We build grinding and polishing cells for small castings and fittings. We buy in the arms today, and want our own small six-axis robot arm for a table-top cell.

1. Payload 7 kg, with its centre up to 100 mm ahead of the tool flange and 50 mm off the flange's axis.
2. Reach 860 mm from the base axis to the wrist centre.
3. Repeatability 0.05 mm at the flange.
4. Joint speeds of at least 200 deg/s in the three main axes and 300 deg/s in the three wrist axes.
5. The base swings at least 150 deg each way, and the wrist bends at least 100 deg each way.
6. Shoulder and upper arm no more than 280 mm wide overall, as fixtures stand on both sides.
7. The last 200 mm, measured back from the flange with the wrist straight, must pass a 140 mm square window.
8. Mass below 45 kg, so that two people can set it on the table.
9. It bolts to our tables with four M10 screws on a 160 mm square. Tools fit ISO 9409-1-31.5-4-M5.
10. Air at 6 bar in a 4 mm hose, and six 24 V signals with a common return, must be available near the wrist.
11. Dry metal dust, indoors. No cable of the arm itself may run outside it, where fixtures snag it.
12. It holds its pose when power fails, and restarts without a homing run.
13. Motors and any backup cells are changed with the arm on its table.
14. The control cabinet is separate, on a 230 V supply, and plugs in at the base.
15. 400 arms a year. Works cost below EUR 6,500 each, without the cabinet.

We have a general machine shop and an assembly hall. Within reach are suppliers for forging, moulding, casting of every kind, sheet metal, extrusion, gears, printing, electronics and surface treatment.

## Design

I start at the tool. The payload's centre lies 100 mm beyond the flange and 50 mm aside. If the flange stands 84 mm from the wrist centre, the lever is √(184² + 50²) = 191 mm, so J5 and J4 each hold 7 × 9.81 × 0.191 = 13.1 N m, and a little under 14 with the wrist's own weight. J6 holds 7 × 9.81 × 0.05 = 3.4 N m.

For the reach I set the shoulder 35 mm ahead of J1, make the upper arm 410 mm long, and put the wrist centre 420 mm along and 40 mm above the elbow. Stretched out, that is 35 + 410 + √(420² + 40²) = 867 mm. At worst the payload then hangs 410 + 422 + 191 = 1,023 mm from J2 and takes 70 N m. With the links I estimate 141 N m at J2. J3 sees 42 N m from the payload and about 60 N m in all.

**No backlash, and room for the motors**

One arcminute of play at J1 is 0.28 mm at the flange, 951 mm away. The target is 0.05 mm, so an ordinary planetary gearbox is out. I use strain wave reducers on all six axes, each with its own crossed roller bearing.

| Axis | Motor | Ratio | Rated / peak, N m | Holds, N m | Speed, deg/s |
|---|---|---|---|---|---|
| J1 | 750 W | 80 | 118 / 304 | none | 300 |
| J2 | 750 W | 100 | 175 / 430 | 141 | 240 |
| J3 | 400 W | 80 | 75 / 175 | 60 | 300 |
| J4 | 200 W | 80 | 22 / 43 | 14 | 450 |
| J5 | 100 W | 100 | 16 / 37 | 14 | 350 |
| J6 | 100 W | 50 | 7 / 23 | 3.4 | 600 |

J1 only accelerates. Payload and outer links make about 12 kg m² at full stretch, so 304 N m gives 25 rad/s² and full speed in about 0.2 s. J4 is the fastest input: 75 rpm × 80 = 6,000 rpm, its motor's limit. Its sealed reducer also takes about 0.25 of that motor's 0.64 N m.

Width decides where the motors go. At J2 the reducer and motor lie end to end in a 130 mm wide barrel. The motor's tail stands out of it and ends 112 mm from the middle, under the far cover. The same arrangement at J3 fails. The reducer's back stands 89 mm out, and a 118 mm motor behind it would end at 207 mm; with 92 mm on the other side that is 299 mm before any cover. So J3's motor lies across the arm below the fork, 150 mm from the axis, and drives by a toothed belt.

J5 has the same problem against the 140 mm window: 42 + 86 = 128 mm on one side and 55 mm on the other. Its motor also moves back 150 mm and drives by belt. For J6 I consider bevel gears from a motor in the forearm, but they need shimming in every arm and bring play back. A 40 mm frame motor fits inside the wrist body, straight on its reducer.

**Thirteen lines through turning joints**

Each motor has a power and brake lead and an encoder lead. With the user's signals, air and one earth, thirteen lines enter the turret. A motor on the J1 axis would push them outside the reducer. At 80 mm radius, a 340 deg sweep means 475 mm of slack to wind up. I put the J1 motor beside the axis on a belt and take a hollow reducer, with an acetal tube lining its spinning bore. The lines twist 170 deg each way over about 0.53 m, or 320 deg/m; torsion cable is good for about 360. J4 gets the same treatment, at about 337 deg/m.

Hollow units cost more, so the other four axes have plain ones. At J2, J3 and J5 the lines pass through a hollow stub that carries a thin ball bearing on the far side. J3 turns 255 deg, and there are only some 65 mm between the elbow's inside and its cover. Twisting half the range in that length is nearly 2,000 deg/m. There the lines stand on edge and wind like a clock spring onto a 36 mm spool, so they only bend.

**Castings at 400 a year**

The links are hollow, with seats facing several ways. An upper arm milled from solid starts as a block of over 40 kg. Pressure dies for eight different castings might cost EUR 50,000 each, or EUR 200 an arm over five years, and steel cores could not leave the closed rooms. Sand casting in A356 with cored insides suits the volume and the cost aim. It asks for 1 deg of draft and 2 mm of stock on milled faces; the links' walls are about 4.5 mm. Faces that pass each other in a fork are milled to run 1 mm apart. In the upper arm, each axis's seats are sized in one set-up, so that reducer and idle bearing line up.

The flat covers of the forearm are milled from 6061 plate. The shoulder hub, the stubs and the J3 input housing are turned from 6061; the flange, shafts and stops are C45 steel. Motor plates are laser-cut steel, with slots that give 4 mm of travel to tighten the belts. None of these needs a dedicated die. Motors, reducers, belts, bearings and connectors are catalogue types, some with small changes to order.

**Stops**

J1 to J3 end on steel pegs with polyurethane sleeves, and J4 on two steel teeth, one degree past the range. J1's peak torque puts 304 / 0.121 = 2.5 kN on its peg, which I estimate bends at 14 kN. A crash at full speed carries about ½ × 12 × 5.24² = 165 J. Over 4 mm of sleeve that averages 41 kN, so the peg bends and is renewed. The J2 and J3 posts are meant to give way in the same manner. The sleeve already runs 3 mm from the turret's skirt, so a much thicker peg would have to stand further out, with a longer lug to meet it. But at 14 kN the peg has to bend 165 / 14,000 = 12 mm, its own thickness, before the arm stands still, and if it snaps, the loaded arm swings on toward anyone behind the base. So at full speed the stops miss their purpose. A stiffer peg alone doesn't mend that: the 41 kN would then reach the lug, which I estimate bears 30 kN. With the motor's 2.5 kN on top, that lug asks for at least 165 / 27,500 = 6 mm of travel at an even force, and the sleeve is only 4 mm thick. J4's teeth have no sleeve at all, and the payload alone brings ½ × 7 × 0.191² × 7.85² = 8 J to them. Before release, sleeves, peg, lug, the J2 and J3 posts and J4's teeth must be sized to stop the arm from full speed without breaking, with the motor still pushing, and proved in a crash with 7 kg on the flange. The model doesn't have this change yet: it still shows the 12 mm peg, with the sleeves, the lug, the J2 and J3 posts and J4's teeth as they were before resizing. J5 and J6 have no hard stops and rely on the controller. If that fails, J5 can strain the J6 motor's leads; how far they let it turn is still to be worked out before release.

**Building and servicing it**

The base takes the J1 reducer, motor and belt, then the turret. The upper arm, with the J2 reducer's ring and output in it, is lowered between the cheeks. A bracket with the harness already tied to it goes in from the far side, then the motor. The wave generator and the hub follow from the near side and the stub from the far one. The elbow comes next, and the harness is tied down in it before forearm and wrist follow; then the other clamps and the plugs are shut, and the covers go on. J1's motor comes out through the rear window with its plate and pulley. The others come out under covers or, at J6, from the nose. The arm must be propped first, since a motor takes its brake along. Two lithium cells keep the encoders' turn counts and come out with a small cover on the rear panel.

**Check against the brief**

- Payload: met for holding, with J5 the tightest at 14 of 16 N m; J2's 141 of 175 is an estimate until the links are weighed.
- Reach: met, 867 mm for 860.
- Repeatability: to be tested.
- Speeds: met by motor speed and ratio; the slowest main axis does 240 deg/s for 200 and the slowest wrist axis 350 for 300.
- Swing and bend: met, 170 and 120 deg each way for 150 and 100.
- Width: met, 251 mm of 280 over the shoulder's cap and hose bosses.
- Window: met, 122 mm over the forearm's bosses and about 100 mm high, for 140 mm square.
- Mass: about 40 kg of 45, an estimate to be weighed.
- Table and tool faces: met, with four 11 mm holes for M10 on a 160 mm square, and four M5 threads on a 31.5 mm circle with the 40 mm spigot and 20 mm recess.
- Air and signals: met, at a plate on top of the forearm; its socket has eight pins for six signals and their return, and its union takes the 4 mm hose at up to 10 bar.
- Cables inside: met, all lines run through the joints' bores and under covers. Dust: to be tested. Bearings and reducers are sealed, but the 1 mm fork gaps are open.
- Holding and restart: every motor has a spring brake and a multi-turn encoder, which keeps its count without a homing run. Holding isn't shown yet: J2's brake must carry 141 / 100 = 1.4 N m, and the brakes' torques have still to be fixed in the order; the drop at power loss is to be tested.
- Service: every motor and the cells have a way out on the table; to be tried on the first arm.
- Cabinet: met, one main connector at the rear and 230 V motors.
- Cost: not costed; the parts list must be priced against EUR 6,500 before release. Sand castings, plain reducers on four axes and laser-cut plates serve it.

Besides the stops, two risks remain. The harness is close to its twist rating at J1 and J4, where the twist won't spread evenly, and at J5 two leads work in a short loop, so it needs a flex test. Ahead of that I have to work out the highest local twist, and lengthen the free runs at J1 and J4 if it passes the rating. The upper arm has heavy bosses beside thin walls, and I want its first castings X-rayed there.

design.py (build123d, millimetres) builds the pieces and their assembly, and ends with product, the parts list, where each made piece names the folder of its shop programs. Its other words: bodies: what moves as one, the first standing still; joins: how the copies of a body hold; joints: a tree, each at 0 in the pose drawn; couples: gears, screws, belts and cables; cables: drawn only; order: each copy with the way it comes from, and how far; show: about six seconds of the product at work; stands: false if it is held, hung or bolted down; mounted: what a wall, door or bench holds; yearly: how many are made in a year; spec: the ratings, loads, sizes and flows of such a product; drives: what moves each axis; tools: tool points with their payload; unit: two parts of one bought reducer or screw. Part 1 of 5:

FILE: design.py
"""Small six-axis robot arm: 7 kg at 860 mm, AC servos, strain wave reducers, cables inside."""

import math
from bisect import bisect
from collections import namedtuple
from functools import cache
from itertools import accumulate

from build123d import *


# ---------------------------------------------------------------- axes and pose
SHOULDER_H, SHOULDER_X = 360, -35  # J2 above the table, and ahead of J1
UPPER_ARM, ELBOW_RISE, FOREARM, WRIST = 410, 40, 420, 84  # J2 to J3, J3 to the J4 line, to J5, to the flange
LEAN, NOD = 15.5, 12
J2_RANGE, J3_RANGE, J4_RANGE, OVERRUN = (-135, 100), (-65, 190), 170, 1  # from upright, from square, each way; degrees from there to the stops
DRAFT, STOCK, LEAD_IN = 1, 2, 0.5  # on castings; machining stock; chamfer of seats
PLAY, WIDE_PLAY = 0.02, 0.12  # off each pilot's diameter; round the J2 stub's, which follows its bearing
TIGHT, SNUG, PIN_TIGHT = 0.025, 0.008, 0.03  # interference in an idle bearing's bore, in an input bearing's, and of a dowel
BOND, FLOAT = 0.06, 0.5  # play of a large seat with retaining compound; end room of an idle bearing's sliding ring
RUN, LAND_EDGE = 1, 1.5  # between the milled faces that pass each other in a fork; a cutter runs this far past the land that it faces
SQUEEZE, GROOVE_W = 0.22, 1.4  # of an O-ring's cord; its groove's width, in cords

X, Y, Z = Vector(1, 0, 0), Vector(0, 1, 0), Vector(0, 0, 1)
NEAR, FAR = -Y, Y  # the drives lie on the near side, the harness on the far one
J2 = Vector(SHOULDER_X, 0, SHOULDER_H)
IN_ARM = Pos(J2) * Rot(0, LEAN, 0)  # each link's own frame
J3 = (IN_ARM * Pos(0, 0, UPPER_ARM)).position
J5 = J3 + Vector(-FOREARM, 0, ELBOW_RISE)
IN_ELBOW, IN_FOREARM = Pos(J3), Pos(J5)
IN_WRIST = Pos(J5) * Rot(0, -NOD, 0)

# ---------------------------------------------------------------- base
FOOT, FOOT_H, FOOT_R = 200, 20, 18
FOOT_BLEND, FOOT_PAD_H, FOOT_PITCH = 8, 18, 160  # into the drum; the corners lie lower round their bolts
DRUM_LOW_R, DRUM_R, DRUM_H, BASE_WALL = 99, 108, 196, 4.5
DECK_R, DECK_H, DECK_T = 100, 206, 10  # carries the J1 reducer
BOX_X, BOX_W, BOX_LOW, BOX_TOP, BOX_BEVEL = 163, 128, 16, 192, 16
HATCH_R, HATCH_SEAT_D, HATCH_DEPTH, HATCH_RIM = 84, 192, 4, 16  # opening underneath
PANEL_FRAME_T = 13  # the rear window's frame keeps the panel's threads blind
PANEL_WINDOW = [(48, 21.5, 5), (48, 134, 4), (57, 140, 4), (57, 157, 4), (48, 163, 4), (48, 176, 6), (40, 184, 6)]  # one half; the J1 motor passes it with plate and pulley

# ---------------------------------------------------------------- turret
SKIRT_LOW, SKIRT_TOP, TURRET_WALL, DUCT_Z = 197, 217, 4.5, 249
BARREL_R, BARREL_HALF, CHEEK_IN = 76, 65, 66.5
CHEEK_LAND, CHEEK_SWEEP = BARREL_HALF + RUN, (103, 95, 59)  # the cheeks are faced where barrel and stop pads pass: radius, depth under J2, corners
CHEEK = [(BARREL_R, 84, 14), (60, 119, 4)]  # radius, distance from the middle, blend
CAP_D, CAP_Y, CAP_T = 116, 119, 4
COVER_Y, COVER_LOW, COVER_DOME, COVER_DOME_R = 86, 227, 122, 47  # the large shoulder cover
COVER_FACE, SHIELD, SHIELD_SLOPE = 124, (45, 29, 62), 15  # its flat, drop-shaped face: upper radius, lower radius, between their centres
DOWN_LEG = math.degrees(math.atan2(-SHOULDER_X, SHOULDER_H - DUCT_Z))  # the far cheek leans this much from the duct up to J2
PEDESTAL = [(210, -107, 107, 107, 107, 2), (220, -106, 106, 107, 107, 2), (240, -94, 101, 110, 110, 2.1), (262, -82, 91, 114, 114, 2.3),
            (290, -79, 68, 117, 118, 2.6), (320, -90, 38, 118, 119, 3), (350, -96, 24, 114, 116, 3)]  # height, front, rear, near, far, fullness
HUMP_H = 260  # the cable duct in the pocket's floor
POCKET_FLOOR = [(-135, 202), (-87, 234, 12), (-78, 235, 10), (-55, HUMP_H, 8), (55, HUMP_H, 10), (135, 204)]
LUG_X, LUG_W, LUG_BLEND = -127, 18, 11.5  # the J1 stop lug
LUG_RELIEF = 4  # its lower edges are bevelled, so that it bears high on the peg even when that leans

# ---------------------------------------------------------------- upper arm
ARM_WALL = 4.5
COLUMN = [(10, -70, 70, 62, 5.5), (45, -60, 74, 63, 5.5), (75, -46, 75, 63, 5.5), (110, -39, 75, 63, 5.5), (160, -33, 76, 63, 5.5),
          (188, -30, 77, 68, 5), (210, -28, 76, 79, 4), (232, -27, 74, 86, 3.6), (258, -27, 72, 88, 3.4)]  # height, front, rear, half width, fullness
PRONG_TILT, PRONG_L, PRONG_R, PRONG_LOW_R = 8.5, 150, 61, 52
PRONG_IN, PRONG_FLOOR, PRONG_RIM = 62, 70, 92
ON_PRONG = Pos(0, 0, UPPER_ARM) * Rot(0, -PRONG_TILT, 0)  # origin on J3, z up the prongs
FORK_FLOOR = [(-75, -196), (-46, -160, 20), (-36, -113, 34), (34, -113, 26), (75, -150)]
ELBOW_COVER_H, COVER_WALL = 22, 3

# ---------------------------------------------------------------- elbow housing, forearm, wrist
ARM_HALF, ARM_RISE, EDGE_R, LINK_WALL = 55, 49, 5, 4.5  # half width and half height at J4
ELBOW_FRONT, ELBOW_LOW, ELBOW_BACK, BACK_TILT = -104, -55, 46, 14
ELBOW_BOSS_R, ELBOW_BOSS_Y = 51, 60.5
PRONG_LAND, PRONG_LAND_R = ELBOW_BOSS_Y + RUN, 78  # the prongs are faced where the bosses and their stop pads pass
MARK_Z, MARK_PAD = PRONG_R + 8, (14, 9, 3)  # raised pads that carry the J3 zero notches
LABEL_X, LABEL, LABEL_DEPTH = -60, (26, 26, 3.5), 1.2  # a shallow recess in the elbow's top
MOUNT_X, MOUNT_PITCH, MOUNT_D = -84, 28, 12  # two spot-faced threads ahead of it, for a user's valve
FORE_END, FORE_SEAM, FORE_TIP_R = 315, 218, 43
FORE_WAIST = 120  # the forearm tapers from here to the wrist
SLOT_HALF, SLOT_END, FORE_FLOOR, FORE_RIM = 37.5, 72, 42, 48
ACCESS_D = 48  # a driver reaches the J4 screws through the slot's end
FORE_COVER_WALL, FORE_COVER_RIM = 1.5, 10.5
WRIST_R, WRIST_HALF, NOSE_R, NOSE_X, TAIL_X, TAIL_HALF, TAIL_WIDE = 43, 36, 36, -44, 46, 26, 34
SLOT_LAND, SLOT_LAND_R = WRIST_HALF + RUN, 54  # the slot is faced where the wrist passes

# ---------------------------------------------------------------- screws, to ISO 4762 (cap, class 12.9), ISO 7380 (button) and ISO 4026 (set)
# All but the covers' go in with a sealing threadlocker, which also shuts the through holes in the base, the J2 web, the J6 adapter and the rear panel.
# Covers that have no gasket are closed on a film of non-setting sealant.
PITCH = {3: 0.5, 4: 0.7, 5: 0.8, 6: 1, 8: 1.25, 10: 1, 16: 1.5}
CLEARANCE = {3: 3.4, 4: 4.5, 5: 5.5, 6: 6.6, 8: 9}
HEADS = {"cap": {3: (5.5, 3, 2.5), 4: (7, 4, 3), 5: (8.5, 5, 4), 6: (10, 6, 5), 8: (13, 8, 6)},  # across, high, key
         "button": {3: (5.7, 1.65, 2), 4: (7.6, 2.2, 2.5), 5: (9.5, 2.75, 3)}, "set": {3: (3, 0, 1.5), 4: (4, 0, 2)}}
SCREW_KINDS = {"cap": ("Screw", "ISO4762"), "button": ("Button screw", "ISO7380"), "set": ("Set screw", "ISO4026")}
WASHERS = {4: (4.3, 9, 0.8), 6: (6.4, 12, 1.6)}  # ISO 7089

# ---------------------------------------------------------------- bought drive parts
Servo = namedtuple("Servo", "watts frame flange pilot pilot_h pcd m shaft shaft_l end_m stator brake length plug_w grams")
SERVO_750 = Servo(750, 80, 10, 70, 3, 90, 6, 19, 35, 6, 66, 34, 122, 15, 2700)  # 2.39 N m, peak 7.2
SERVO_400 = Servo(400, 60, 7, 50, 3, 70, 4, 14, 25, 5, 66, 30, 118, 15, 1450)  # 1.27 N m, peak 3.8
SERVO_200 = Servo(200, 60, 7, 50, 3, 70, 4, 14, 20, 5, 46, 30, 98, 15, 1100)  # 0.64 N m, peak 1.9
SERVO_100 = Servo(100, 40, 4, 30, 2.5, 46, 4, 8, 16, 3, 44, 24, 86, 12, 520)  # 0.32 N m, peak 0.95
SERVO_J6 = SERVO_100._replace(plug_w=0)  # with flying leads, as the wrist has no room for plugs or fingers
MOTOR_PLUG, PLUG_BOOT = (22, 10), (8, 4)  # an angled plug on a motor's cap, long and high; its boot, across and long
LINE_PLUG, POWER_PLUG_H, SIGNAL_PLUG_H = (16, 38, 26), 10, 14  # a mated pair in a line, 4.14 pitch: wide, long, its cap's length; 2 x 3 and 3 x 3 contacts
AIR_COUPLING = (9.5, 32)  # across, long
Hat = namedtuple("Hat", "size ratio od length ring pcd count start m out out_pcd out_count recess teeth_d cam_z cam_w hub_top bore shaft_end web end_m oring cord out_oring grams")
HAT_32 = Hat(32, 100, 142, 44, 28, 132, 12, 0, 5, 110, 100, 12, (90, 3), 81, 4, 14, 40, 19, 21, 6, 6, 116, 2, (91, 1), 2900)
HAT_25 = Hat(25, 80, 110, 34, 19, 102, 12, 0, 4, 85, 77, 12, (67, 2), 64, 3, 11, 21, 14, 11, 3, 5, 90, 2, (68, 1), 1300)
HAT_17 = Hat(17, 100, 80, 18.5, 9, 74, 12, 15, 3, 60, 54, 12, (46, 2), 43, 1, 6.5, 8, 8, 4, 1.5, 3, 63, 1.5, (47, 1), 420)  # the flat series
HAT_14 = Hat(14, 50, 70, 22, 14, 64, 8, 22.5, 3, 52, 46, 8, (39, 5), 36, 7, 6.5, 21, 8, 12, 3, 3, 52, 1.5, (40, 0.6), 400)
FLEX_WALL, BRIM_GAP = 0.4, 1.7  # a flexspline's brim lies this far behind its mounting face; each unit is centred on its rigid outer ring, and nothing enters its bore
Hollow = namedtuple("Hollow", "size ratio od flange pcd m body depth out_z length bore shaft out out_pcd in_d in_pcd in_m grams")
HOLLOW_32 = Hollow(32, 80, 147, 11, 132, 5, 115, 32.5, 25, 64.5, 36, 44, 97, 72, 54, 45, 4, (3060, 900, 400))
HOLLOW_17 = Hollow(17, 80, 84, 7, 74, 3, 64, 28.5, 20, 55.5, 19, 24, 54, 40, 32, 25.5, 3, (680, 200, 120))
SHAFT_PROUD = 1  # a hollow unit's shaft runs its length from the output face, and stands this much over it
Belt = namedtuple("Belt", "pitch width teeth centres")  # all 1:1; teeth: of each pulley
J1_BELT, J3_BELT, J4_BELT, J5_BELT = Belt(5, 15, 40, 75), Belt(5, 9, 40, 150), Belt(3, 9, 40, 45), Belt(3, 6, 40, 150)
# Their pull at each joint's peak torque, and what they may carry: J1 190 of 270 N, J3 97 of 162, J4 48 of 81, J5 27 of 54
TOOTH = {5: (0.57, 2.06, 1.17, 1.2), 3: (0.38, 1.15, 0.8, 0.6)}  # HTD: land inside the pitch line, depth, back, pulley flange
J2_BEARING, J3_BEARING, J5_BEARING = (120, 136, 8), (70, 90, 10), (50, 65, 7)  # 12008, 6814, 6810: bore, outside, width
J3_INPUT_BEARING, J5_INPUT_BEARING = (15, 28, 7), (8, 19, 6)  # 6902, 698, sealed on both sides


# ================================================================ shapes that recur
def outline(corners):
    """A flat face through (x, y) corners; a third number rounds that corner or, if negative, chamfers it."""
    points, edges, ends = [Vector(*c[:2]) for c in corners], [], []
    for k, corner in enumerate(corners):
        p, r = points[k], corner[2] if len(corner) > 2 else 0
        a, b = (points[k - 1] - p).normalized(), (points[(k + 1) % len(points)] - p).normalized()
        half = math.acos(max(-1, min(1, a.dot(b)))) / 2
        leg = r / math.tan(half) if r > 0 else -r
        ends.append((p + a * leg, p + (a + b).normalized() * (r / math.sin(half) - r) if r > 0 else None, p + b * leg))
    for k, (first, middle, last) in enumerate(ends):
        if (first - ends[k - 1][2]).length > 1e-6:
            edges.append(Edge.make_line(ends[k - 1][2], first))
        if middle is not None:
            edges.append(Edge.make_three_point_arc(first, middle, last))
        elif first != last:
            edges.append(Edge.make_line(first, last))
    face = Face(Wire(edges))
    return face if face.normal_at().Z > 0 else -face


def rounded(length, width, r):
    return outline([(x * length / 2, y * width / 2, r) for x, y in ((-1, -1), (1, -1), (1, 1), (-1, 1))])


def disc(d):
    return Face(Wire.make_circle(d / 2))


def oblong(top_r, low_r, length):
    """Two arcs and their tangents: one about the origin, one that length below it."""
    s = (top_r - low_r) / length
    c = math.sqrt(1 - s * s)
    a, b, d, e = (top_r * c, -top_r * s), (-top_r * c, -top_r * s), (-low_r * c, -length - low_r * s), (low_r * c, -length - low_r * s)
    return Face(Wire([Edge.make_three_point_arc(a, (0, top_r), b), Edge.make_line(b, d), Edge.make_three_point_arc(d, (0, -length - low_r), e), Edge.make_line(e, a)]))


def mirrored(half):
    """A flat face from the corners of its right half, listed upward."""
    return outline([*half, *((-x, *rest) for x, *rest in half[::-1])])


def polar(r, angle):
    return Vector(r * math.cos(math.radians(angle)), r * math.sin(math.radians(angle)))


def arc_slot(r, width, start, end):
    """A round-ended slot along a circle about the origin, between two angles."""
    a, b, middle = r - width / 2, r + width / 2, (start + end) / 2
    tip = lambda angle, way: polar(r, angle) + polar(width / 2, angle + way * 90)
    face = Face(Wire([Edge.make_three_point_arc(*points) for points in ((polar(b, start), polar(b, middle), polar(b, end)), (polar(b, end), tip(end, 1), polar(a, end)),
                                                                        (polar(a, end), polar(a, middle), polar(a, start)), (polar(a, start), tip(start, -1), polar(b, start)))]))
    return face if face.normal_at().Z > 0 else -face


def facing(at, way):
    """The plane through a point that looks that way."""
    way = Vector(way)
    return Plane(at, x_dir=Y if abs(way.X) > 0.9 else X, z_dir=way)


def side(y):
    """The plane at y, on which a sketch's x and y are the link's x and z."""
    return Plane.XZ.offset(-y)


def spun(profile, at=(0, 0, 0), way=Z):
    """A solid of revolution through (radius, height) corners."""
    return Solid.revolve(Plane.XZ * outline(profile), 360, Axis.Z).transform_shape(facing(at, way).reverse_transform)


def rod(at, way, d, length):
    return Solid.make_cylinder(d / 2, length, facing(at, way))


def prism(face, y0, y1):
    """A side view drawn across from y0 to y1."""
    return Solid.extrude((side(y0) * face).faces()[0], (0, y1 - y0, 0))


def block(x0, x1, y0, y1, z0, z1, r=0):
    """A box; r rounds its side view."""
    return prism(outline([(x0, z0, r), (x1, z0, r), (x1, z1, r), (x0, z1, r)]), y0, y1)


def drafted(face, half, edge=0):
    """A side view drawn both ways from the parting, with draft, and with its edges rounded."""
    with BuildPart() as body:
        extrude(Plane.XZ * face, amount=half, both=True, taper=DRAFT)
        if edge:
            fillet([e for f in body.faces().sort_by(Axis.Y)[::len(body.faces()) - 1] for e in f.edges()], edge)
    return body.part.solid()


def section(z, x0, x1, near, far, n, draft):
    """A level, rounded section from x0 to x1; n: 2 an ellipse, 5 nearly square. Both halves lean in from the parting."""
    x, half, edges = (x0 + x1) / 2, (x1 - x0) / 2, []
    for wide in (far, -near):
        lean = math.tan(math.radians(draft)) * abs(wide)
        turns = [k * math.pi / 400 for k in range(401)]
        rise = [abs(math.sin(t)) ** (2 / n) if 0 < k < 400 else 0 for k, t in enumerate(turns)]
        fine = [Vector(x + (half - lean * r) * math.copysign(abs(math.cos(t)) ** (2 / n), math.cos(t)), wide * r, z) for t, r in zip(turns, rise)]
        run = [0, *accumulate((b - a).length for a, b in zip(fine, fine[1:]))]
        spots = [(bisect(run, s := run[-1] * k / 12) - 1, s) for k in range(1, 12)]
        points = [fine[0], *(fine[i] + (fine[i + 1] - fine[i]) * ((s - run[i]) / (run[i + 1] - run[i])) for i, s in spots), fine[-1]]
        ways = [Vector(-lean, way * wide, 0).normalized() * (run[-1] / 12) for way in (1, -1)]
        edges.append(Edge.make_spline(points, ways, parameters=list(range(13)), scale=False))
    return Wire(edges)


def lofted(rows, wall=0, draft=1.5, count=16):
    """A smooth upright body through rows (height, front, rear, near, far, fullness), or the room inside its wall."""
    slope = lambda k, i: (rows[min(k + 1, len(rows) - 1)][i] - rows[max(k - 1, 0)][i]) / (rows[min(k + 1, len(rows) - 1)][0] - rows[max(k - 1, 0)][0])
    rows = [(r[0], *(r[i] + wall * math.hypot(1, slope(k, i)) * (1 if i == 1 else -1) for i in range(1, 5)), r[5]) for k, r in enumerate(rows)]
    rates = [[(v - u) / (b[0] - a[0]) for u, v in zip(a, b)] for a, b in zip(rows, rows[1:])]
    slopes = [rates[0], *([2 * p * q / (p + q) if p * q > 0 else 0 for p, q in zip(a, b)] for a, b in zip(rates, rates[1:])), rates[-1]]
    wires = []
    for i in range(count):
        z = rows[0][0] + i * (rows[-1][0] - rows[0][0]) / (count - 1)
        k = min(bisect([r[0] for r in rows], z) - 1, len(rows) - 2)
        h = rows[k + 1][0] - rows[k][0]
        t = (z - rows[k][0]) / h
        wires.append(section(*((1 + 2 * t) * (1 - t) ** 2 * a + t * (1 - t) ** 2 * h * p + t * t * (3 - 2 * t) * b + t * t * (t - 1) * h * q
                               for a, b, p, q in zip(rows[k], rows[k + 1], slopes[k], slopes[k + 1])), draft))
    return Solid.make_loft(wires)


def lands(face, half):
    """Stock on both inner faces of a fork, which are milled to that distance from the middle."""
    return [prism(face, way * (half - STOCK), way * (half + 2 * STOCK)) for way in (-1, 1)]


def lean(depth):
    """What draft takes off over that depth."""
    return depth * math.tan(math.radians(DRAFT))


# ================================================================ holes, seats and screwed joints
Drilled = namedtuple("Drilled", "at way d depth tap thread kind", defaults=(0, 0, "blind"))  # way: out of the piece; kind: blind, through, flat, reamed
Seat = namedtuple("Seat", "at way d depth fit", defaults=(False,))  # a bore with a flat floor; a fit is H7, with a lead-in
Notch = namedtuple("Notch", "at way out depth length")  # a zero mark in an edge: cut that deep against way, and that far in against out
NOTCH_W = 3  # at a joint's zero its two notches are in line, and take a 3 mm gauge key
Bolts = namedtuple("Bolts", "link frame points way m length grip head washer")
BOLTS = []


def circle(centre, way, pcd, count, start=0):
    """Points on a bolt circle."""
    turns = [math.radians(start + 360 * k / count) for k in range(count)]
    return [facing(centre, way).from_local_coords((pcd / 2 * math.cos(t), pcd / 2 * math.sin(t), 0)) for t in turns]


def bolts(link, frame, points, way, m, length, grip, head="cap", washer=False):
    """A screwed joint: the points on which the heads or their washers bear, the way that they look, and what they clamp."""
    BOLTS.append(Bolts(link, frame, [Vector(p) for p in points], Vector(way), m, length, grip, head, washer))
    return BOLTS[-1]


def tapped_hole(at, way, m, thread, through=False):
    return Drilled(Vector(at), Vector(way), round(m - PITCH[m], 1), thread if through else thread + 2 * PITCH[m], m, thread, "through" if through else "blind")


def user_thread(at, way, thread=5.5):
    """An M4 thread for a user's fittings. It has a floor, so that no screw reaches what runs behind it."""
    return Drilled(Vector(at), Vector(way), 4 - PITCH[4], thread + 1.1, 4, thread, "flat")


def tapped(joint, through=0, stock=0):
    """The threads that a joint's screws go into: through a wall that thick, or blind."""
    thread = through or math.ceil(2 * (joint.length - joint.grip + 1.5 * PITCH[joint.m])) / 2
    return [tapped_hole(p - joint.way * (joint.grip - stock), joint.way, joint.m, thread + stock, through) for p in joint.points]


def cleared(joint, sunk=0, depth=None):
    """The holes that a joint's screws pass, with counterbores that deep."""
    passes = [Drilled(p, joint.way, CLEARANCE[joint.m], depth or joint.grip, kind="through") for p in joint.points]
    return passes + [Drilled(p + joint.way * sunk, joint.way, HEADS[joint.head][joint.m][0] + 0.7, sunk, kind="flat") for p in joint.points if sunk]


def moved(holes, place):
    """The same holes, seen from a piece that stands at that place."""
    back = place.inverse()
    return [h._replace(at=(back * Pos(h.at)).position, way=(back * Pos(h.way)).position - back.position) for h in holes]


def drill(holes):
    """Cuts holes from the piece being built."""
    tools = []
    for h in holes:
        point = h.d / 2 * math.tan(math.radians(31)) if h.kind == "blind" else 0
        thread = [(h.tap / 2, 0), (h.tap / 2, -h.thread), (h.d / 2, -h.thread)] if h.tap else [(h.d / 2, 0)]
        rest = [(h.d / 2, -h.depth)] if h.depth > h.thread else []
        tools.append(spun([(0, 0), *(thread if rest else thread[:2]), *rest, (0, -h.depth - point)], h.at, h.way))
    for kind in ("flat", "through", "blind", "reamed"):
        if some := [t for t, h in zip(tools, holes) if h.kind == kind]:
            add(some, mode=Mode.SUBTRACT)


def bore(*seats):
    """Cuts seats from the piece being built."""
    for s in seats:
        mouth = [(s.d / 2 + LEAD_IN, 0), (s.d / 2, -LEAD_IN)] if s.fit else [(s.d / 2, 0)]
        add(spun([(0, 0), *mouth, (s.d / 2, -s.depth), (0, -s.depth)], s.at, s.way), mode=Mode.SUBTRACT)


def notch(notches):
    """Cuts zero marks from the piece being built."""
    for n in notches:
        with BuildSketch(Plane(n.at + n.way + n.out * (NOTCH_W - n.length / 2), x_dir=n.out, z_dir=n.way), mode=Mode.PRIVATE) as mark:
            SlotOverall(n.length + 2 * NOTCH_W, NOTCH_W)
        add(Solid.extrude(mark.sketch.face(), -n.way * (n.depth + 1)), mode=Mode.SUBTRACT)


def cut(*tools):
    for tool in tools:
        add(tool, mode=Mode.SUBTRACT)


def turn(profile):
    """Revolves (radius, height) corners about z, into the piece being built."""
    revolve(Plane.XZ * outline(profile), Axis.Z)


def groove(bore, cord):
    """The outer diameter and the depth of an O-ring's groove."""
    return bore + 2 * GROOVE_W * cord, (1 - SQUEEZE) * cord


def stand(at, way, clock=0):
    """The place of a round piece: its origin there, its z that way."""
    return Location(facing(at, way)) * Rot(0, 0, clock)


def point(place, *xyz):
    return (place * Pos(*xyz)).position


# ================================================================ where the drives lie, each in its link's frame
HERE, IN_PRONG = Location(), IN_ARM * ON_PRONG


def servo_bolts(link, frame, place, servo, length):
    way = point(place, 0, 0, -1) - place.position
    return bolts(link, frame, [point(place, *p) for p in circle((0, 0, -servo.flange), Z, servo.pcd, 4, 45)], way, servo.m, length, servo.flange)


def end_screw(link, frame, place, z, m, length, web, head="cap", inward=False):
    """The screw that draws a pulley or a wave generator onto its shaft's end."""
    way = (point(place, 0, 0, 1) - place.position) * (-1 if inward else 1)
    return bolts(link, frame, [point(place, 0, 0, z)], way, m, length, web, head)


def set_screw(link, frame, place, z, r, angle, m, length):
    """A set screw in a pulley, whose point stands on the shaft at that radius."""
    at = point(place, *(polar(r + length, angle) + Z * z))
    return bolts(link, frame, [at], (at - point(place, 0, 0, z)).normalized(), m, length, 0, "set")


def stop_screws(link, frame, places):
    """The screws of stop posts that stand on these places."""
    return [bolts(link, frame, [point(p, 0, 0, POST_SEAT)], point(p, 0, 0, 1) - p.position, 5, 30, POST_SPIGOT + POST_SEAT) for p in places]


def clip_reach(opening):
    """From a harness clip's screw to the middle of its loop, and from its seat."""
    return CLIP_ARM + LINER + opening[0] / 2, CLIP_T + LINER + opening[1] / 2


def clamp_screws(link, frame, place, opening):
    return bolts(link, frame, [point(place, way * clip_reach(opening)[0], 0, 2 * CLIP_T) for way in (-1, 1)], FAR, 4, 8, 2 * CLIP_T, "button")


def bracket_screws(link, frame, place, b, length):
    return bolts(link, frame, [point(place, -b.hole_in, way * b.hole_pitch / 2, SHEET_T) for way in (-1, 1)], point(place, 0, 0, 1) - place.position, b.m, length, SHEET_T, "button")


FLAT = {8: 0.7, 14: 1.2}  # depth of the driving flat on a shaft of that size
POST_D, POST_SHOULDER, POST_SEAT, POST_TOP = 12, 0.5, 5.5, 10.5  # the steel post of a J2 or J3 stop; heights over its pad
SPIGOT_D, POST_SPIGOT, POST_THREAD = 16, 16, 10  # deep in the pad: in a crash at speed the post bends, at 15 kN, and its seat stays whole
BUFFER_D, BUFFER_H, STRETCH = 18, POST_TOP - POST_SHOULDER, 0.3  # the polyurethane sleeve on it, whose bore is that much smaller

# J1: the motor hangs under the deck and drives the hollow reducer by a belt; it goes in and out through the rear window
J1_REDUCER = Pos(0, 0, DECK_H)
J1_OUT, J1_IN = DECK_H + HOLLOW_32.out_z, DECK_H + HOLLOW_32.out_z - HOLLOW_32.length
J1_PLATE_Z, J1_PLATE_T, J1_BELT_Z, HANGER_X, HANGER_Y = 146, 6, 163, (46, 61), 48
J1_MOTOR = Pos(J1_BELT.centres, 0, J1_PLATE_Z)
TURRET_FLOOR, DUCT_HOLE_D, DUCT_COVER_D, DUCT_COVER_T = J1_OUT + 8, 84, 102, 2
J1_TUBE_D, J1_TUBE_LOW, J1_TUBE_FLANGE = 34, 150, (61, 3)
J1_MOTOR_BOLTS = servo_bolts("base", HERE, J1_MOTOR, SERVO_750, 16)
J1_PLATE_BOLTS = bolts("base", HERE, [(x, y, J1_PLATE_Z) for x in HANGER_X for y in (-HANGER_Y, HANGER_Y)], -Z, 6, 20, J1_PLATE_T, washer=True)
J1_HUB_D, J1_SET_Z = 30, SERVO_750.shaft_l - 4.5
J1_SET_SCREW = set_screw("J1 motor", HERE, J1_MOTOR, J1_SET_Z, (SERVO_750.shaft - PLAY) / 2, 90, 4, 5)
J1_PULLEY_BOLTS = bolts("J1 input", HERE, circle((0, 0, J1_IN - 6), Z, HOLLOW_32.in_pcd, 6), -Z, 4, 10, 6)
J1_RING_BOLTS = bolts("base", HERE, circle((0, 0, DECK_H + HOLLOW_32.flange), Z, HOLLOW_32.pcd, 12), Z, 5, 20, HOLLOW_32.flange)
J1_OUT_BOLTS = bolts("turret", HERE, circle((0, 0, TURRET_FLOOR), Z, HOLLOW_32.out_pcd, 12), Z, 5, 14, TURRET_FLOOR - J1_OUT)
J1_TUBE_BOLTS = bolts("turret", HERE, circle((0, 0, TURRET_FLOOR + J1_TUBE_FLANGE[1]), Z, 54, 3, 270), Z, 3, 8, J1_TUBE_FLANGE[1], "button")
DUCT_BOLTS = bolts("turret", HERE, circle((0, 0, HUMP_H + DUCT_COVER_T), Z, 94, 4, 45), Z, 3, 8, DUCT_COVER_T, "button")
J1_STOP, J1_STOP_X, J1_STOP_SEAT = (34, 64, 6), 128, BOX_TOP - 4  # the stop block's foot lies in a close pocket: length, width, height; its middle; the floor
J1_PEG_R, J1_BUFFER = 121, (20, 18)  # its peg carries a polyurethane sleeve, across and high; in a crash at speed the peg bends, and the block is renewed
J1_STOP_BOLTS = bolts("base", HERE, [(J1_STOP_X + 8, y, J1_STOP_SEAT + J1_STOP[2]) for y in (-25, 25)], Z, 8, 20, J1_STOP[2])
CLIP_POST, CLIP_POST_AT = (8, 175, 5, 8, 10), Vector(8, 76, DECK_H - DECK_T)  # flats, length, thread, stud, hole: it hangs the harness clip from the deck, just over the bottom plate
GASKET_WASHER = (5.3, 10, 1)  # ISO 7089 M5
FOAM_T, GASKET_T, GASKET_D, HATCH_T, PANEL_T = 1.5, GASKET_WASHER[2], 177, 1.5, 4  # the foam is squeezed by a third, down to metal
HATCH_BOLTS = bolts("base", HERE, circle((0, 0, HATCH_DEPTH - HATCH_T), Z, 184, 6, 30), -Z, 4, 8, HATCH_T, "button")
PANEL_X = BOX_X + GASKET_T + PANEL_T
PANEL_BOLTS = bolts("base", HERE, [(PANEL_X, y, z) for y in (-55, 55) for z in (30, 101, 172)], X, 4, 12, GASKET_T + PANEL_T, "button")
SOCKET_AT, USER_AT, AIR_AT = Vector(PANEL_X, 26, 103), Vector(PANEL_X, -31, 160), Vector(PANEL_X, -11, 160)
SOCKET_CUTOUT, SOCKET_HOLES = (35, 86), (32, 103)  # bulkhead housing of size 16 B
SOCKET_BOLTS = bolts("base", HERE, [SOCKET_AT + Vector(4, y * SOCKET_HOLES[0] / 2, z * SOCKET_HOLES[1] / 2) for y in (-1, 1) for z in (-1, 1)], X, 4, 8, 4)
PANEL_IN, TAG_T, TAG_L = PANEL_X - PANEL_T, 1, 17
EARTH_AT = Vector(PANEL_IN, 10, 42)
EARTH_BOLT = bolts("base", HERE, [EARTH_AT - X * TAG_T], -X, 4, 6, TAG_T, washer=True)
LID_AT, LID, LID_WINDOW = Vector(PANEL_X, -24, 91), (51, 117), (44, 101)  # the battery cover comes off with the board and both cells
LID_BOLTS = bolts("base", HERE, [LID_AT + Vector(PANEL_T, y, z) for y in (-20, 20) for z in (-54.5, 54.5)], X, 3, 8, PANEL_T, "button")
BOARD, BOARD_HOLES, STANDOFF_H = (42, 40, 1.6), (34, 32), 6
BOARD_AT = stand((PANEL_X - STANDOFF_H, LID_AT.Y, 120), -X)
STANDOFFS = [point(BOARD_AT, x * BOARD_HOLES[0] / 2, y * BOARD_HOLES[1] / 2, -STANDOFF_H) for x in (-1, 1) for y in (-1, 1)]
BOARD_BOLTS = bolts("base", HERE, [p - X * (STANDOFF_H + BOARD[2]) for p in STANDOFFS], -X, 3, 6, BOARD[2], "button")
CELL_D, CELL_L = 14.5, 25  # ER14250
CLIP_T, CLIP_ARM, CLIP_W, LINER = 1, 6, 10, 1.5  # a clip's band, from its screw to its loop, its width, its rubber lining
LANE, RIBBON_H = 4, 7.5  # the trunk's lines lie this far apart, in two rows; a tie draws them down to that height
HARNESS_CLIP, TURRET_CLAMP, PRONG_CLAMP, FORE_CLIP, LEAD_CLIP = (25.5, 7), (24, 7), (7, 15.5), (7, 11.5), (7.2, 3.2)  # openings when screwed shut: each is smaller than its lines, which sink into the lining
SHEET_T, SHEET_BEND, TIE_W, TIE_T, TIE_PITCH = 1.5, 1.5, 4.8, 1.3, 16  # the harness brackets and their pairs of ties, each shut in two slots
Bracket = namedtuple("Bracket", "foot foot_w hole_in hole_pitch m leg leg_w lines_at lines_w")  # an angle; the lines lie across the outside of its leg, or with no width a spool stands there
BASE_CLIP_AT = CLIP_POST_AT - Z * CLIP_POST[1]
BASE_CLIP_BOLT = bolts("base", HERE, [BASE_CLIP_AT - Z * 2 * CLIP_T], -Z, CLIP_POST[2], 10, 2 * CLIP_T, "button")
CELLS = [Vector(PANEL_X - CLIP_T - CELL_D / 2, -29, z) for z in (80, 52)]
CELL_BOLTS = bolts("base", HERE, [(PANEL_X - 2 * CLIP_T, c.Y, c.Z + CELL_D / 2 + CLIP_ARM) for c in CELLS], -X, 4, 6, 2 * CLIP_T, "button")

# J2: motor and reducer ride in the barrel, and the reducer's output is bolted to the near cheek
J2_OUT, J2_WEB_T, CHEEK_WALL, HUB_FLANGE = CHEEK_LAND, 12, 12, 4
J2_SEAT = HAT_32.length - J2_OUT
J2_REDUCER, J2_MOTOR = stand((0, -J2_OUT, 0), FAR, -90), stand((0, J2_SEAT + J2_WEB_T, 0), NEAR, 90)
J2_RING_BOLTS = bolts("upper arm", IN_ARM, circle((0, J2_SEAT - HAT_32.ring, 0), NEAR, HAT_32.pcd, 12), NEAR, 5, 40, HAT_32.ring)
J2_MOTOR_BOLTS = servo_bolts("upper arm", IN_ARM, J2_MOTOR, SERVO_750, 20)
PILOT_CORD = 1  # an O-ring round the pilots of the J2 and J6 motors, which stand in their reducers' grease
J2_CAM_END = end_screw("J2 motor", IN_ARM, J2_REDUCER, HAT_32.shaft_end - HAT_32.web, 6, 16, HAT_32.web, inward=True)
J2_OUT_BOLTS = bolts("turret", HERE, circle(J2 + NEAR * (J2_OUT + CHEEK_WALL + HUB_FLANGE), NEAR, HAT_32.out_pcd, 12), NEAR, 5, 25, CHEEK_WALL + HUB_FLANGE)
CAP_BOLTS = bolts("turret", HERE, circle(J2 + NEAR * (CAP_Y + CAP_T - 2), NEAR, 76, 4, 61), NEAR, 3, 8, CAP_T - 2, "button")
J2_STUB_Y, J2_STUB_D, J2_STUB_T, J2_STUB_PILOT, J2_STUB_BORE = 78, 136, 4, 122, 114
J2_STUB_BOLTS = bolts("turret", HERE, circle(J2 + FAR * (J2_STUB_Y + J2_STUB_T), FAR, 129, 6), FAR, 4, 12, J2_STUB_T)
COVER_SCREWS = [*(J2 + Vector(71.5 * math.cos(math.radians(a)), 0, 71.5 * math.sin(math.radians(a))) for a in (-13, 42, 97, 151, 205)), Vector(-44, 0, 234), Vector(48, 0, 234)]
COVER_BOLTS = bolts("turret", HERE, [p + FAR * (COVER_Y + 4) for p in COVER_SCREWS], FAR, 3, 10, 4)
SPOT_FACE, BRACKET_THREAD = 0.5, 6.2
BRACKET_SCREWS = bolts("turret", HERE, circle(J2 + FAR * (COVER_FACE - SPOT_FACE), FAR, 52, 4), FAR, 4, 5, 0, "button")  # blanks in the blind threads for a user's bracket
J2_STOP_AT, STOP_PITCH, STOP_PAD_W = (4, 87), 34, 27
J2_STOPS = [stand(Vector(J2_STOP_AT[0] + x * STOP_PITCH / 2, 0, J2_STOP_AT[1]) + way * BARREL_HALF, way) for way in (NEAR, FAR) for x in (-1, 1)]
J2_STOP_BOLTS = stop_screws("upper arm", IN_ARM, J2_STOPS)
J2_BRACKET, J2_BRACKET_AT = Bracket(14, 30, 8.5, 18, 4, 38, 30, 20, 24.5), stand((55, J2_SEAT + J2_WEB_T, 0), FAR)  # behind the motor: the moving end of the J2 loop
J2_BRACKET_BOLTS = bracket_screws("upper arm", IN_ARM, J2_BRACKET_AT, J2_BRACKET, 8)
ZERO_AT, ZERO_PLATE = Vector(0, -109.5, 223), (42, 14, 5)
ZERO_BOLTS = bolts("turret", HERE, [ZERO_AT + Vector(x, 3 - ZERO_PLATE[2], 0) for x in (-15, 15)], NEAR, 3, 8, ZERO_PLATE[2] - 3)

# J3, in the prongs' frame: the motor lies across the arm, and its belt runs under the near cover
J3_BACK = PRONG_FLOOR + HAT_25.ring  # the reducer's ring and the input housing lie one over the other in the same bore
J3_OUT, J3_WALL, J3_FLANGE_T, J3_HOUSING_T, J3_PLATE_Y, J3_PLATE_T, J3_WEB_BORE = J3_BACK - HAT_25.length, 8, 2.5, 6.5, 80, 5, 91
J3_REDUCER, J3_MOTOR = stand(NEAR * J3_OUT, NEAR), stand((0, -J3_PLATE_Y, -J3_BELT.centres), NEAR, -90)
J3_PULLEY_Y = J3_BACK + J3_HOUSING_T
J3_PULLEYS = [stand(NEAR * J3_PULLEY_Y, NEAR), J3_MOTOR * Pos(0, 0, J3_PULLEY_Y - J3_PLATE_Y)]
J3_PULLEY_BORE = J3_PLATE_Y + SERVO_400.shaft_l - J3_PULLEY_Y
J3_RING_BOLTS = bolts("upper arm", IN_PRONG, circle(NEAR * (J3_BACK + J3_FLANGE_T), NEAR, HAT_25.pcd, 12), NEAR, 4, 30, J3_FLANGE_T + HAT_25.ring)
J3_OUT_BOLTS = bolts("elbow", IN_ELBOW, circle(NEAR * (J3_OUT - J3_WALL), NEAR, HAT_25.out_pcd, 12), FAR, 4, 16, J3_WALL)
J3_CAM_END = end_screw("J3 input", IN_PRONG, J3_REDUCER, HAT_25.shaft_end - HAT_25.web, 5, 10, HAT_25.web, "button", True)
J3_PULLEY_ENDS = [end_screw(link, IN_PRONG, place, J3_PULLEY_BORE + 2, 5, 10, 2, "button") for link, place in zip(("J3 input", "J3 motor"), J3_PULLEYS)]
J3_MOTOR_BOLTS = servo_bolts("upper arm", IN_PRONG, J3_MOTOR, SERVO_400, 12)
J3_PLATE_BOLTS = bolts("upper arm", IN_PRONG, [(x, -J3_PLATE_Y - J3_PLATE_T, z) for x in (-38, 38) for z in (-126, -154)], NEAR, 4, 14, J3_PLATE_T, washer=True)
J3_STUB_T = 4
J3_STUB_BOLTS = bolts("upper arm", IN_PRONG, circle(FAR * (PRONG_FLOOR + J3_STUB_T), FAR, HAT_25.pcd, 6), FAR, 4, 12, J3_STUB_T)
SCREW_INSET, ELBOW_COVER_GRIP = 3.2, 4


def prong_edge(down):
    return PRONG_R - (PRONG_R - PRONG_LOW_R) * down / PRONG_L - SCREW_INSET


ELBOW_COVER_SCREWS = [(way * x, z) for way in (-1, 1) for x, z in (
    (prong_edge(0) * math.sin(math.radians(45)), prong_edge(0) * math.cos(math.radians(45))), (prong_edge(38), -38), (prong_edge(104), -104),
    (prong_edge(PRONG_L) * math.sin(math.radians(50)), -PRONG_L - prong_edge(PRONG_L) * math.cos(math.radians(50))))]
ELBOW_COVERS = [Location(side(-PRONG_RIM)), Rot(0, 0, 180) * Location(side(-PRONG_RIM))]
ELBOW_COVER_BOLTS = [bolts("upper arm", IN_PRONG, [point(place, x, z, ELBOW_COVER_GRIP) for x, z in ELBOW_COVER_SCREWS], way, 3, 10, ELBOW_COVER_GRIP) for place, way in zip(ELBOW_COVERS, (NEAR, FAR))]
ELBOW_STOP_R, ELBOW_STOP_RISE, STOP_ROOM = 73, 15, 2  # about J3; each buffer runs into a cored notch in its prong's inner edge, with that much room
ELBOW_PAD = (30, 12)  # radii of a stop's drop-shaped pad, on J3 and round the post
ELBOW_STOPS = [Rot(0, ELBOW_STOP_RISE, 0) * stand(way * ELBOW_BOSS_Y - X * ELBOW_STOP_R, way) for way in (NEAR, FAR)]
ELBOW_STOP_BOLTS = stop_screws("elbow", IN_ELBOW, ELBOW_STOPS)

# J4, in the elbow housing: the motor lies under the hollow reducer
J4_SEAT, J4_PLATE_X, J4_PLATE_T, J4_BELT_X, J4_TUBE_D, J4_TUBE_FLANGE = -88, -44, 4, -52.5, 17, (33, 2)
J4_RING_T = 1.5  # holds the tube's flange off the reducer's turning shaft
J4_REDUCER, J4_MOTOR = stand((J4_SEAT, 0, ELBOW_RISE), -X), stand((J4_PLATE_X + J4_PLATE_T, 0, ELBOW_RISE - J4_BELT.centres), -X, 180)
J4_IN = J4_SEAT + HOLLOW_17.length - HOLLOW_17.out_z
J4_RING_POINTS = circle((J4_SEAT - HOLLOW_17.flange, 0, ELBOW_RISE), -X, HOLLOW_17.pcd, 12)
J4_RING_BOLTS = bolts("elbow", IN_ELBOW, J4_RING_POINTS[4:], -X, 3, 14, HOLLOW_17.flange)
J4_STOP, J4_STOP_ANGLE, J4_STOP_SUNK = (32.4, 42.2, 106, 9), 45, 3.5  # the stop block lies under the first four ring screws: radii, degrees, height
J4_TOOTH, TOOTH_ROOT, TOOTH_PLAY = (33, 41, 180 - J4_RANGE - OVERRUN, 6), 0.5, 0.5  # its tooth meets that of a steel dog in the forearm, flank on flank: 90 MPa at the drive's peak
J4_STOP_BOLTS = bolts("elbow", IN_ELBOW, [p - X * (J4_STOP[3] - J4_STOP_SUNK) for p in J4_RING_POINTS[:4]], -X, 3, 20, HOLLOW_17.flange + J4_STOP[3] - J4_STOP_SUNK)
J4_PULLEY_BOLTS = bolts("J4 input", IN_ELBOW, circle((J4_IN + 3, 0, ELBOW_RISE), X, HOLLOW_17.in_pcd, 6), X, 3, 6, 3)
J4_MOTOR_BOLTS = servo_bolts("elbow", IN_ELBOW, J4_MOTOR, SERVO_200, 12)
J4_MOTOR_END = end_screw("J4 motor", IN_ELBOW, J4_MOTOR, SERVO_200.shaft_l + 2, 5, 10, 2, "button")
J4_PLATE_BOLTS = bolts("elbow", IN_ELBOW, [(J4_PLATE_X + J4_PLATE_T, y, ELBOW_RISE + z) for y in (-36.5, 36.5) for z in (-10, 12)], X, 4, 12, J4_PLATE_T, washer=True)
ELBOW_BRACKET, ELBOW_BRACKET_AT = Bracket(13, 62, 8, 54, 3, 31, 26, 17, 15.5), stand((J4_PLATE_X + J4_PLATE_T, 0, ELBOW_RISE + 26), X, 90)  # grips all lines between J3 and J4
ELBOW_BRACKET_BOLTS = bracket_screws("elbow", IN_ELBOW, ELBOW_BRACKET_AT, ELBOW_BRACKET, 6)
SPOOL_D, SPOOL_Y, SPOOL_L, SPOOL_WALL, SPOOL_FLOOR = 36, 45, 64, 2, 7  # the core of the J3 coil: it turns with the elbow, and reaches through the stub to under the far cover
SPOOL_AT, SPOOL_BRACKET_AT = stand(FAR * SPOOL_Y, FAR), stand((J4_PLATE_X + J4_PLATE_T, SPOOL_Y, 0), X)
SPOOL_BRACKET = J2_BRACKET._replace(leg=50, lines_at=-SPOOL_BRACKET_AT.position.X, lines_w=0)
SPOOL_BRACKET_BOLTS = bracket_screws("elbow", IN_ELBOW, SPOOL_BRACKET_AT, SPOOL_BRACKET, 6)
SPOOL_BOLTS = bolts("elbow", IN_ELBOW, circle(FAR * (SPOOL_Y - SHEET_T), FAR, SPOOL_BRACKET.hole_pitch, 2, 90), NEAR, SPOOL_BRACKET.m, 8, SHEET_T, "button")

BACK_T = 3
BACK = Pos(ELBOW_BACK, 0, ELBOW_RISE + ARM_RISE) * Rot(0, -BACK_TILT, 0) * stand((0, 0, 0), X)  # the back plate's place: origin at its upper edge
BACK_WAY, BACK_L = point(BACK, 0, 0, 1) - BACK.position, 127
BACK_BOLTS = bolts("elbow", IN_ELBOW, [point(BACK, x, y, BACK_T) for x in (-42, 42) for y in (-6, 6 - BACK_L)], BACK_WAY, 3, 8, BACK_T, "button")
J4_OUT, FORE_WALL = FOREARM + J4_SEAT - HOLLOW_17.out_z, 8  # in the forearm's frame
FORE_BACK = J4_OUT - FORE_WALL
J4_OUT_BOLTS = bolts("forearm", IN_FOREARM, circle((FORE_BACK, 0, 0), X, HOLLOW_17.out_pcd, 12), -X, 3, 12, FORE_WALL)
J4_GROOVE = (J4_TOOTH[0] - 0.75, J4_TOOTH[1] + 0.75, J4_TOOTH[3] - RUN + TOOTH_PLAY)  # all round the forearm's end: radii, depth
J4_DOG, J4_DOG_R, J4_DOG_THREAD, DOG_PLAY = (22, 24, 4), 42.5, 8.5, 0.2  # the dog's foot lies in a close pocket under that groove: length, width, height; its middle
J4_DOG_AT = stand(X * (FORE_END - J4_GROOVE[2] - J4_DOG[2]), X, 180 - J4_STOP_ANGLE)
J4_DOG_BOLTS = bolts("forearm", IN_FOREARM, [point(J4_DOG_AT, J4_DOG_R + 4.5, y, J4_DOG[2]) for y in (-6.5, 6.5)], X, 4, 12, J4_DOG[2])

# J5, in the forearm: the motor lies across it, and its belt runs under the near cover
J5_OUT, J5_PLATE_T, J5_MOTOR_Y, J5_MOTOR_T, J5_WALL, J5_STUB_PILOT = FORE_FLOOR - HAT_17.length, 2.5, 36.5, 4, 6, 66
J5_REDUCER, J5_MOTOR = stand(NEAR * J5_OUT, NEAR), stand((J5_BELT.centres, -J5_MOTOR_Y, 0), NEAR)
J5_PULLEY_Y = FORE_FLOOR + J5_PLATE_T
J5_PULLEYS = [stand((x, -J5_PULLEY_Y, 0), NEAR) for x in (0, J5_BELT.centres)]
J5_PULLEY_BORE = J5_MOTOR_Y + SERVO_100.shaft_l - J5_PULLEY_Y
TIP = -HAT_17.pcd / 2  # the covers' foremost screw stands on the reducer's bolt circle
J5_RING_BOLTS = bolts("forearm", IN_FOREARM, circle(NEAR * J5_PULLEY_Y, NEAR, HAT_17.pcd, 12, HAT_17.start), NEAR, 3, 8, J5_PLATE_T)
J5_TAIL_BOLTS = bolts("forearm", IN_FOREARM, [(x, -J5_PULLEY_Y, z) for x in (38, 60, 82) for z in (-27, 27)], NEAR, 4, 8, J5_PLATE_T, "button", True)
J5_DOWEL, J5_DOWEL_AT = (4, 10), Vector(82, -J5_PULLEY_Y, 0)  # takes the reducer's torque into the forearm
J6_PLUGS_Y, J6_TIE_Y = -10, 3  # the J6 motor's two plugs are tied over and under the J5 motor, behind the cable cover
LEADS_Z, LEADS_PAST = -24, 4  # the J6 motor's leads are clipped low, and loop over J5 and that far past it, so that the loop opens and closes without snapping over
LEAD_CLIP_AT = Vector(80, FORE_FLOOR, LEADS_Z + clip_reach(LEAD_CLIP)[0])
LEAD_CLIP_BOLT = bolts("forearm", IN_FOREARM, [LEAD_CLIP_AT + FAR * 2 * CLIP_T], FAR, 4, 8, 2 * CLIP_T, "button")
FORE_CLIP_AT, FORE_WEB_T = Vector(200, LINK_WALL - J5_MOTOR_Y, 9), LINK_WALL + STOCK  # on the near web, facing the cable window: the first grip on the lines after J4
FORE_CLIP_BOLT = bolts("forearm", IN_FOREARM, [FORE_CLIP_AT + FAR * 2 * CLIP_T], FAR, 4, 8, 2 * CLIP_T, "button")
J5_OUT_BOLTS = bolts("wrist", IN_WRIST, [p for p in circle(NEAR * (J5_OUT - J5_WALL), NEAR, HAT_17.out_pcd, 12, HAT_17.start) if abs(p.Z) > 15], FAR, 3, 12, J5_WALL)  # the J6 motor lies over the other four
J5_OUT_DOWEL_AT, J5_OUT_DOWEL_IN = Vector(0, -J5_OUT, HAT_17.out_pcd / 2), 6  # clocks the wrist on the output
J5_CAM_END = end_screw("J5 input", IN_FOREARM, J5_REDUCER, HAT_17.shaft_end - HAT_17.web, 3, 6, HAT_17.web, "button", True)
J5_SET_Z, J5_SETS = J5_PULLEY_BORE / 2, ((SERVO_100.shaft / 2 - FLAT[SERVO_100.shaft], 0), (SERVO_100.shaft / 2, 90))  # one on the flat, one square to it
J5_SET_SCREWS = [[set_screw(link, IN_FOREARM, place, J5_SET_Z, r, angle, 3, 8) for r, angle in J5_SETS] for link, place in zip(("J5 input", "J5 motor"), J5_PULLEYS)]
J5_MOTOR_BOLTS = servo_bolts("forearm", IN_FOREARM, J5_MOTOR, SERVO_100, 8)
J5_PLATE_BOLTS = bolts("forearm", IN_FOREARM, [(J5_BELT.centres + x, -J5_MOTOR_Y - J5_MOTOR_T, z) for x in (-20, 20) for z in (-29, 29)], NEAR, 4, 12, J5_MOTOR_T, washer=True)
J5_STUB_T = 3
J5_STUB_BOLTS = bolts("forearm", IN_FOREARM, [p for p in circle(FAR * (FORE_FLOOR + J5_STUB_T), FAR, HAT_17.pcd, 6) if p.X > TIP + 1], FAR, 3, 8, J5_STUB_T, "button")
FORE_COVER_GRIP, TIP_GRIP = 3.5, {"near": 2.5, "far": 3}
SPACER, SHORT_SPACER = ((3.2, 5, FORE_RIM - FORE_FLOOR - under) for under in (J5_PLATE_T, J5_STUB_T))
FORE_COVER_SCREWS = [(x, way * z) for x, z in ((31, 40.5), (118, 44.8), (205, 45)) for way in (-1, 1)]
FORE_COVER_BOLTS = [bolts("forearm", IN_FOREARM, [Vector(x, 0, z) + way * (FORE_RIM + FORE_COVER_GRIP) for x, z in FORE_COVER_SCREWS], way, 3, 8, FORE_COVER_GRIP) for way in (NEAR, FAR)]
TIP_BOLTS = [bolts("forearm", IN_FOREARM, [X * TIP + way * (FORE_RIM + TIP_GRIP[which])], way, 3, length, FORE_RIM + TIP_GRIP[which] - y)
             for which, way, length, y in (("near", NEAR, 8, J5_PULLEY_Y), ("far", FAR, 14, FORE_FLOOR))]
FORE_COVER_BOSSES, FORE_BOSS_D, FORE_BOSS_H = {"near": [(77, -18.5), (77, 18.5)], "far": [(92, -24), (112, -24)]}, 9, 6
OUTLET_AT, OUTLET = Vector(174, 0, ARM_RISE - 1.5), (56, 44, 4)
OUTLET_USER, OUTLET_AIR, OUTLET_SPARE = (OUTLET_AT + Vector(x, y, OUTLET[2]) for x, y in ((4, 0), (-13, -7.5), (-13, 7.5)))  # the spare port is plugged
OUTLET_BOLTS = bolts("forearm", IN_FOREARM, [OUTLET_AT + Vector(x, y, OUTLET[2]) for x in (-24, 24) for y in (-18, 18)], Z, 3, 10, OUTLET[2], "button")

# J6, in the wrist: the motor drives the wave generator directly
ADAPTER_T, ADAPTER_LIP, FLANGE_BASE = 6, 3, 3  # the lip centres the reducer's ring
J6_BACK = ADAPTER_T - NOSE_X
J6_OUT = J6_BACK + HAT_14.length
J6_REDUCER, J6_MOTOR = stand(-X * J6_OUT, X), stand(X * NOSE_X, -X)
J6_MOTOR_BOLTS = servo_bolts("wrist", IN_WRIST, J6_MOTOR, SERVO_100, 8)
ADAPTER_BOLTS = bolts("wrist", IN_WRIST, circle(X * (NOSE_X - 2.5), -X, HAT_14.pcd - 1, 4, 45), -X, 3, 8, 2.5)
J6_DOWEL, J6_DOWEL_IN, J6_DOWELS = (3, 10), 6, circle(X * NOSE_X, -X, HAT_14.pcd, 2, 90)  # they centre J6 on the wrist
J6_RING_BOLTS = bolts("wrist", IN_WRIST, circle(-X * (J6_BACK + HAT_14.ring), -X, HAT_14.pcd, 8, HAT_14.start), -X, 3, 18, HAT_14.ring)
J6_CAM_END = end_screw("J6 motor", IN_WRIST, J6_REDUCER, HAT_14.shaft_end - HAT_14.web, 3, 8, HAT_14.web, inward=True)
FLANGE_BOLTS = bolts("flange", IN_WRIST, circle(-X * (J6_OUT + FLANGE_BASE), -X, HAT_14.out_pcd, 8, HAT_14.start), -X, 3, 8, FLANGE_BASE)
FLANGE_D, FLANGE_RECESS, FLANGE_PCD, FLANGE_SPIGOT = 40, (20, 6), 31.5, 4.5  # ISO 9409-1-31.5-4-M5; the rim stands 6 over the screws' heads
TAIL_COVER = (2 * TAIL_WIDE - 4, 2 * TAIL_HALF - 4, 2)  # over the J6 motor's end
TAIL_BOLTS = bolts("wrist", IN_WRIST, [(TAIL_X + TAIL_COVER[2], y, z) for y in (-25, 25) for z in (-18, 18)], X, 3, 8, TAIL_COVER[2], "button")


# ================================================================ the skin: each casting's outside, with its stock
@cache
def base_outside():
    half = FOOT / 2
    with BuildPart() as base:
        add(drafted(outline([(-FOOT, -STOCK - lean(half)), (FOOT, -STOCK - lean(half)), (FOOT, FOOT_H + 1), (-FOOT, FOOT_H + 1)]), FOOT))
        add(spun([(0, FOOT_H - 2), (DRUM_LOW_R + FOOT_BLEND + 3, FOOT_H - 2), (DRUM_LOW_R + 1, FOOT_H + 1.5, FOOT_BLEND), (DRUM_LOW_R - 0.5, FOOT_H + 2 * FOOT_BLEND), (0, FOOT_H + 2 * FOOT_BLEND)]))
        with BuildSketch(Plane.XY.offset(-FOOT_H)):
            add(outline([(half - 1, -half, FOOT_R), (half + 1, 0), (half - 1, half, FOOT_R), (1 - half, half, FOOT_R), (-half - 1, 0), (1 - half, -half, FOOT_R)]))
        extrude(amount=3 * FOOT_H, mode=Mode.INTERSECT)
        with BuildSketch(Plane.XY.offset(FOOT_H - 3), mode=Mode.PRIVATE) as corners:
            with GridLocations(FOOT, FOOT, 2, 2):
                RectangleRounded(FOOT - FOOT_PITCH + 26, FOOT - FOOT_PITCH + 26, 13)
        cut(*(Solid.extrude(pad, Z * FOOT_H) - drafted(outline([(-FOOT, 0), (FOOT, 0), (FOOT, FOOT_PAD_H + lean(half)), (-FOOT, FOOT_PAD_H + lean(half))]), FOOT) for pad in corners.sketch.faces()))
        top = DECK_H + STOCK + lean(DRUM_R)
        drum = spun([(0, FOOT_H - 4), (DRUM_LOW_R, FOOT_H - 4), (DRUM_R, DRUM_H), (DRUM_R, top + 1), (0, top + 1)])
        add(drum & drafted(outline([(-120, 0), (120, 0), (120, top), (-120, top)]), 120))
        rear = BOX_X + STOCK + lean(BOX_W / 2)
        box = drafted(outline([(60, BOX_LOW), (rear, BOX_LOW), (rear, BOX_TOP), (60, BOX_TOP)]), BOX_W / 2)
        w = BOX_W / 2 + 1
        with BuildSketch(Plane.YZ, mode=Mode.PRIVATE) as gable:
            add(outline([(-w, 0), (w, 0), (w, BOX_TOP - BOX_BEVEL - 2), (w - BOX_BEVEL - 4, BOX_TOP + 2), (BOX_BEVEL + 4 - w, BOX_TOP + 2), (-w, BOX_TOP - BOX_BEVEL - 2)]))
        add(box & Solid.extrude(gable.sketch.face(), X * 200))
    return base.part


def cheeks(wall=0):
    """Both cheeks as one body about J2."""
    (r, y, blend), (face_r, _, edge) = CHEEK
    near, far = CAP_Y + STOCK, COVER_DOME
    return spun([(0, -near + wall), (face_r - 1 - wall / 2, -near + wall, edge), (r - lean(20) - wall, -y, blend), (r + lean(BARREL_HALF) - wall, 0), (r - lean(20) - wall, y + 4, blend),
                 (COVER_DOME_R + 4 - wall / 2, far - wall, 10), (0, far - wall)], J2, Y)


@cache
def turret_skin():
    """The turret with its large cover, before the pocket between the cheeks is taken out."""
    with BuildPart() as turret:
        low = SKIRT_LOW - STOCK - lean(DRUM_R)
        skirt = spun([(0, low - 1), (DRUM_R, low - 1), (DRUM_R, SKIRT_TOP - 2), (DRUM_R - 4, SKIRT_TOP + 2), (0, SKIRT_TOP + 2)])
        add(skirt & drafted(outline([(-120, low), (120, low), (120, 300), (-120, 300)]), 120))
        add(lofted(PEDESTAL, draft=0.3))
        add(cheeks())
    return turret.part


def pocket(wall=0):
    """The room between the cheeks, or that room with the walls round it."""
    floor = [(x, z - 1.2 * wall, *r) for x, z, *r in POCKET_FLOOR]
    with BuildPart() as room:
        add(prism(outline([*floor, (135, 460), (-135, 460)]), -CHEEK_IN - wall, CHEEK_IN + wall))
        fillet([e for e in room.edges() if abs(abs(e.center().Y) - CHEEK_IN - wall) < 0.01 and e.center().Z < HUMP_H + 1], 7 + wall / 2)
    return room.part
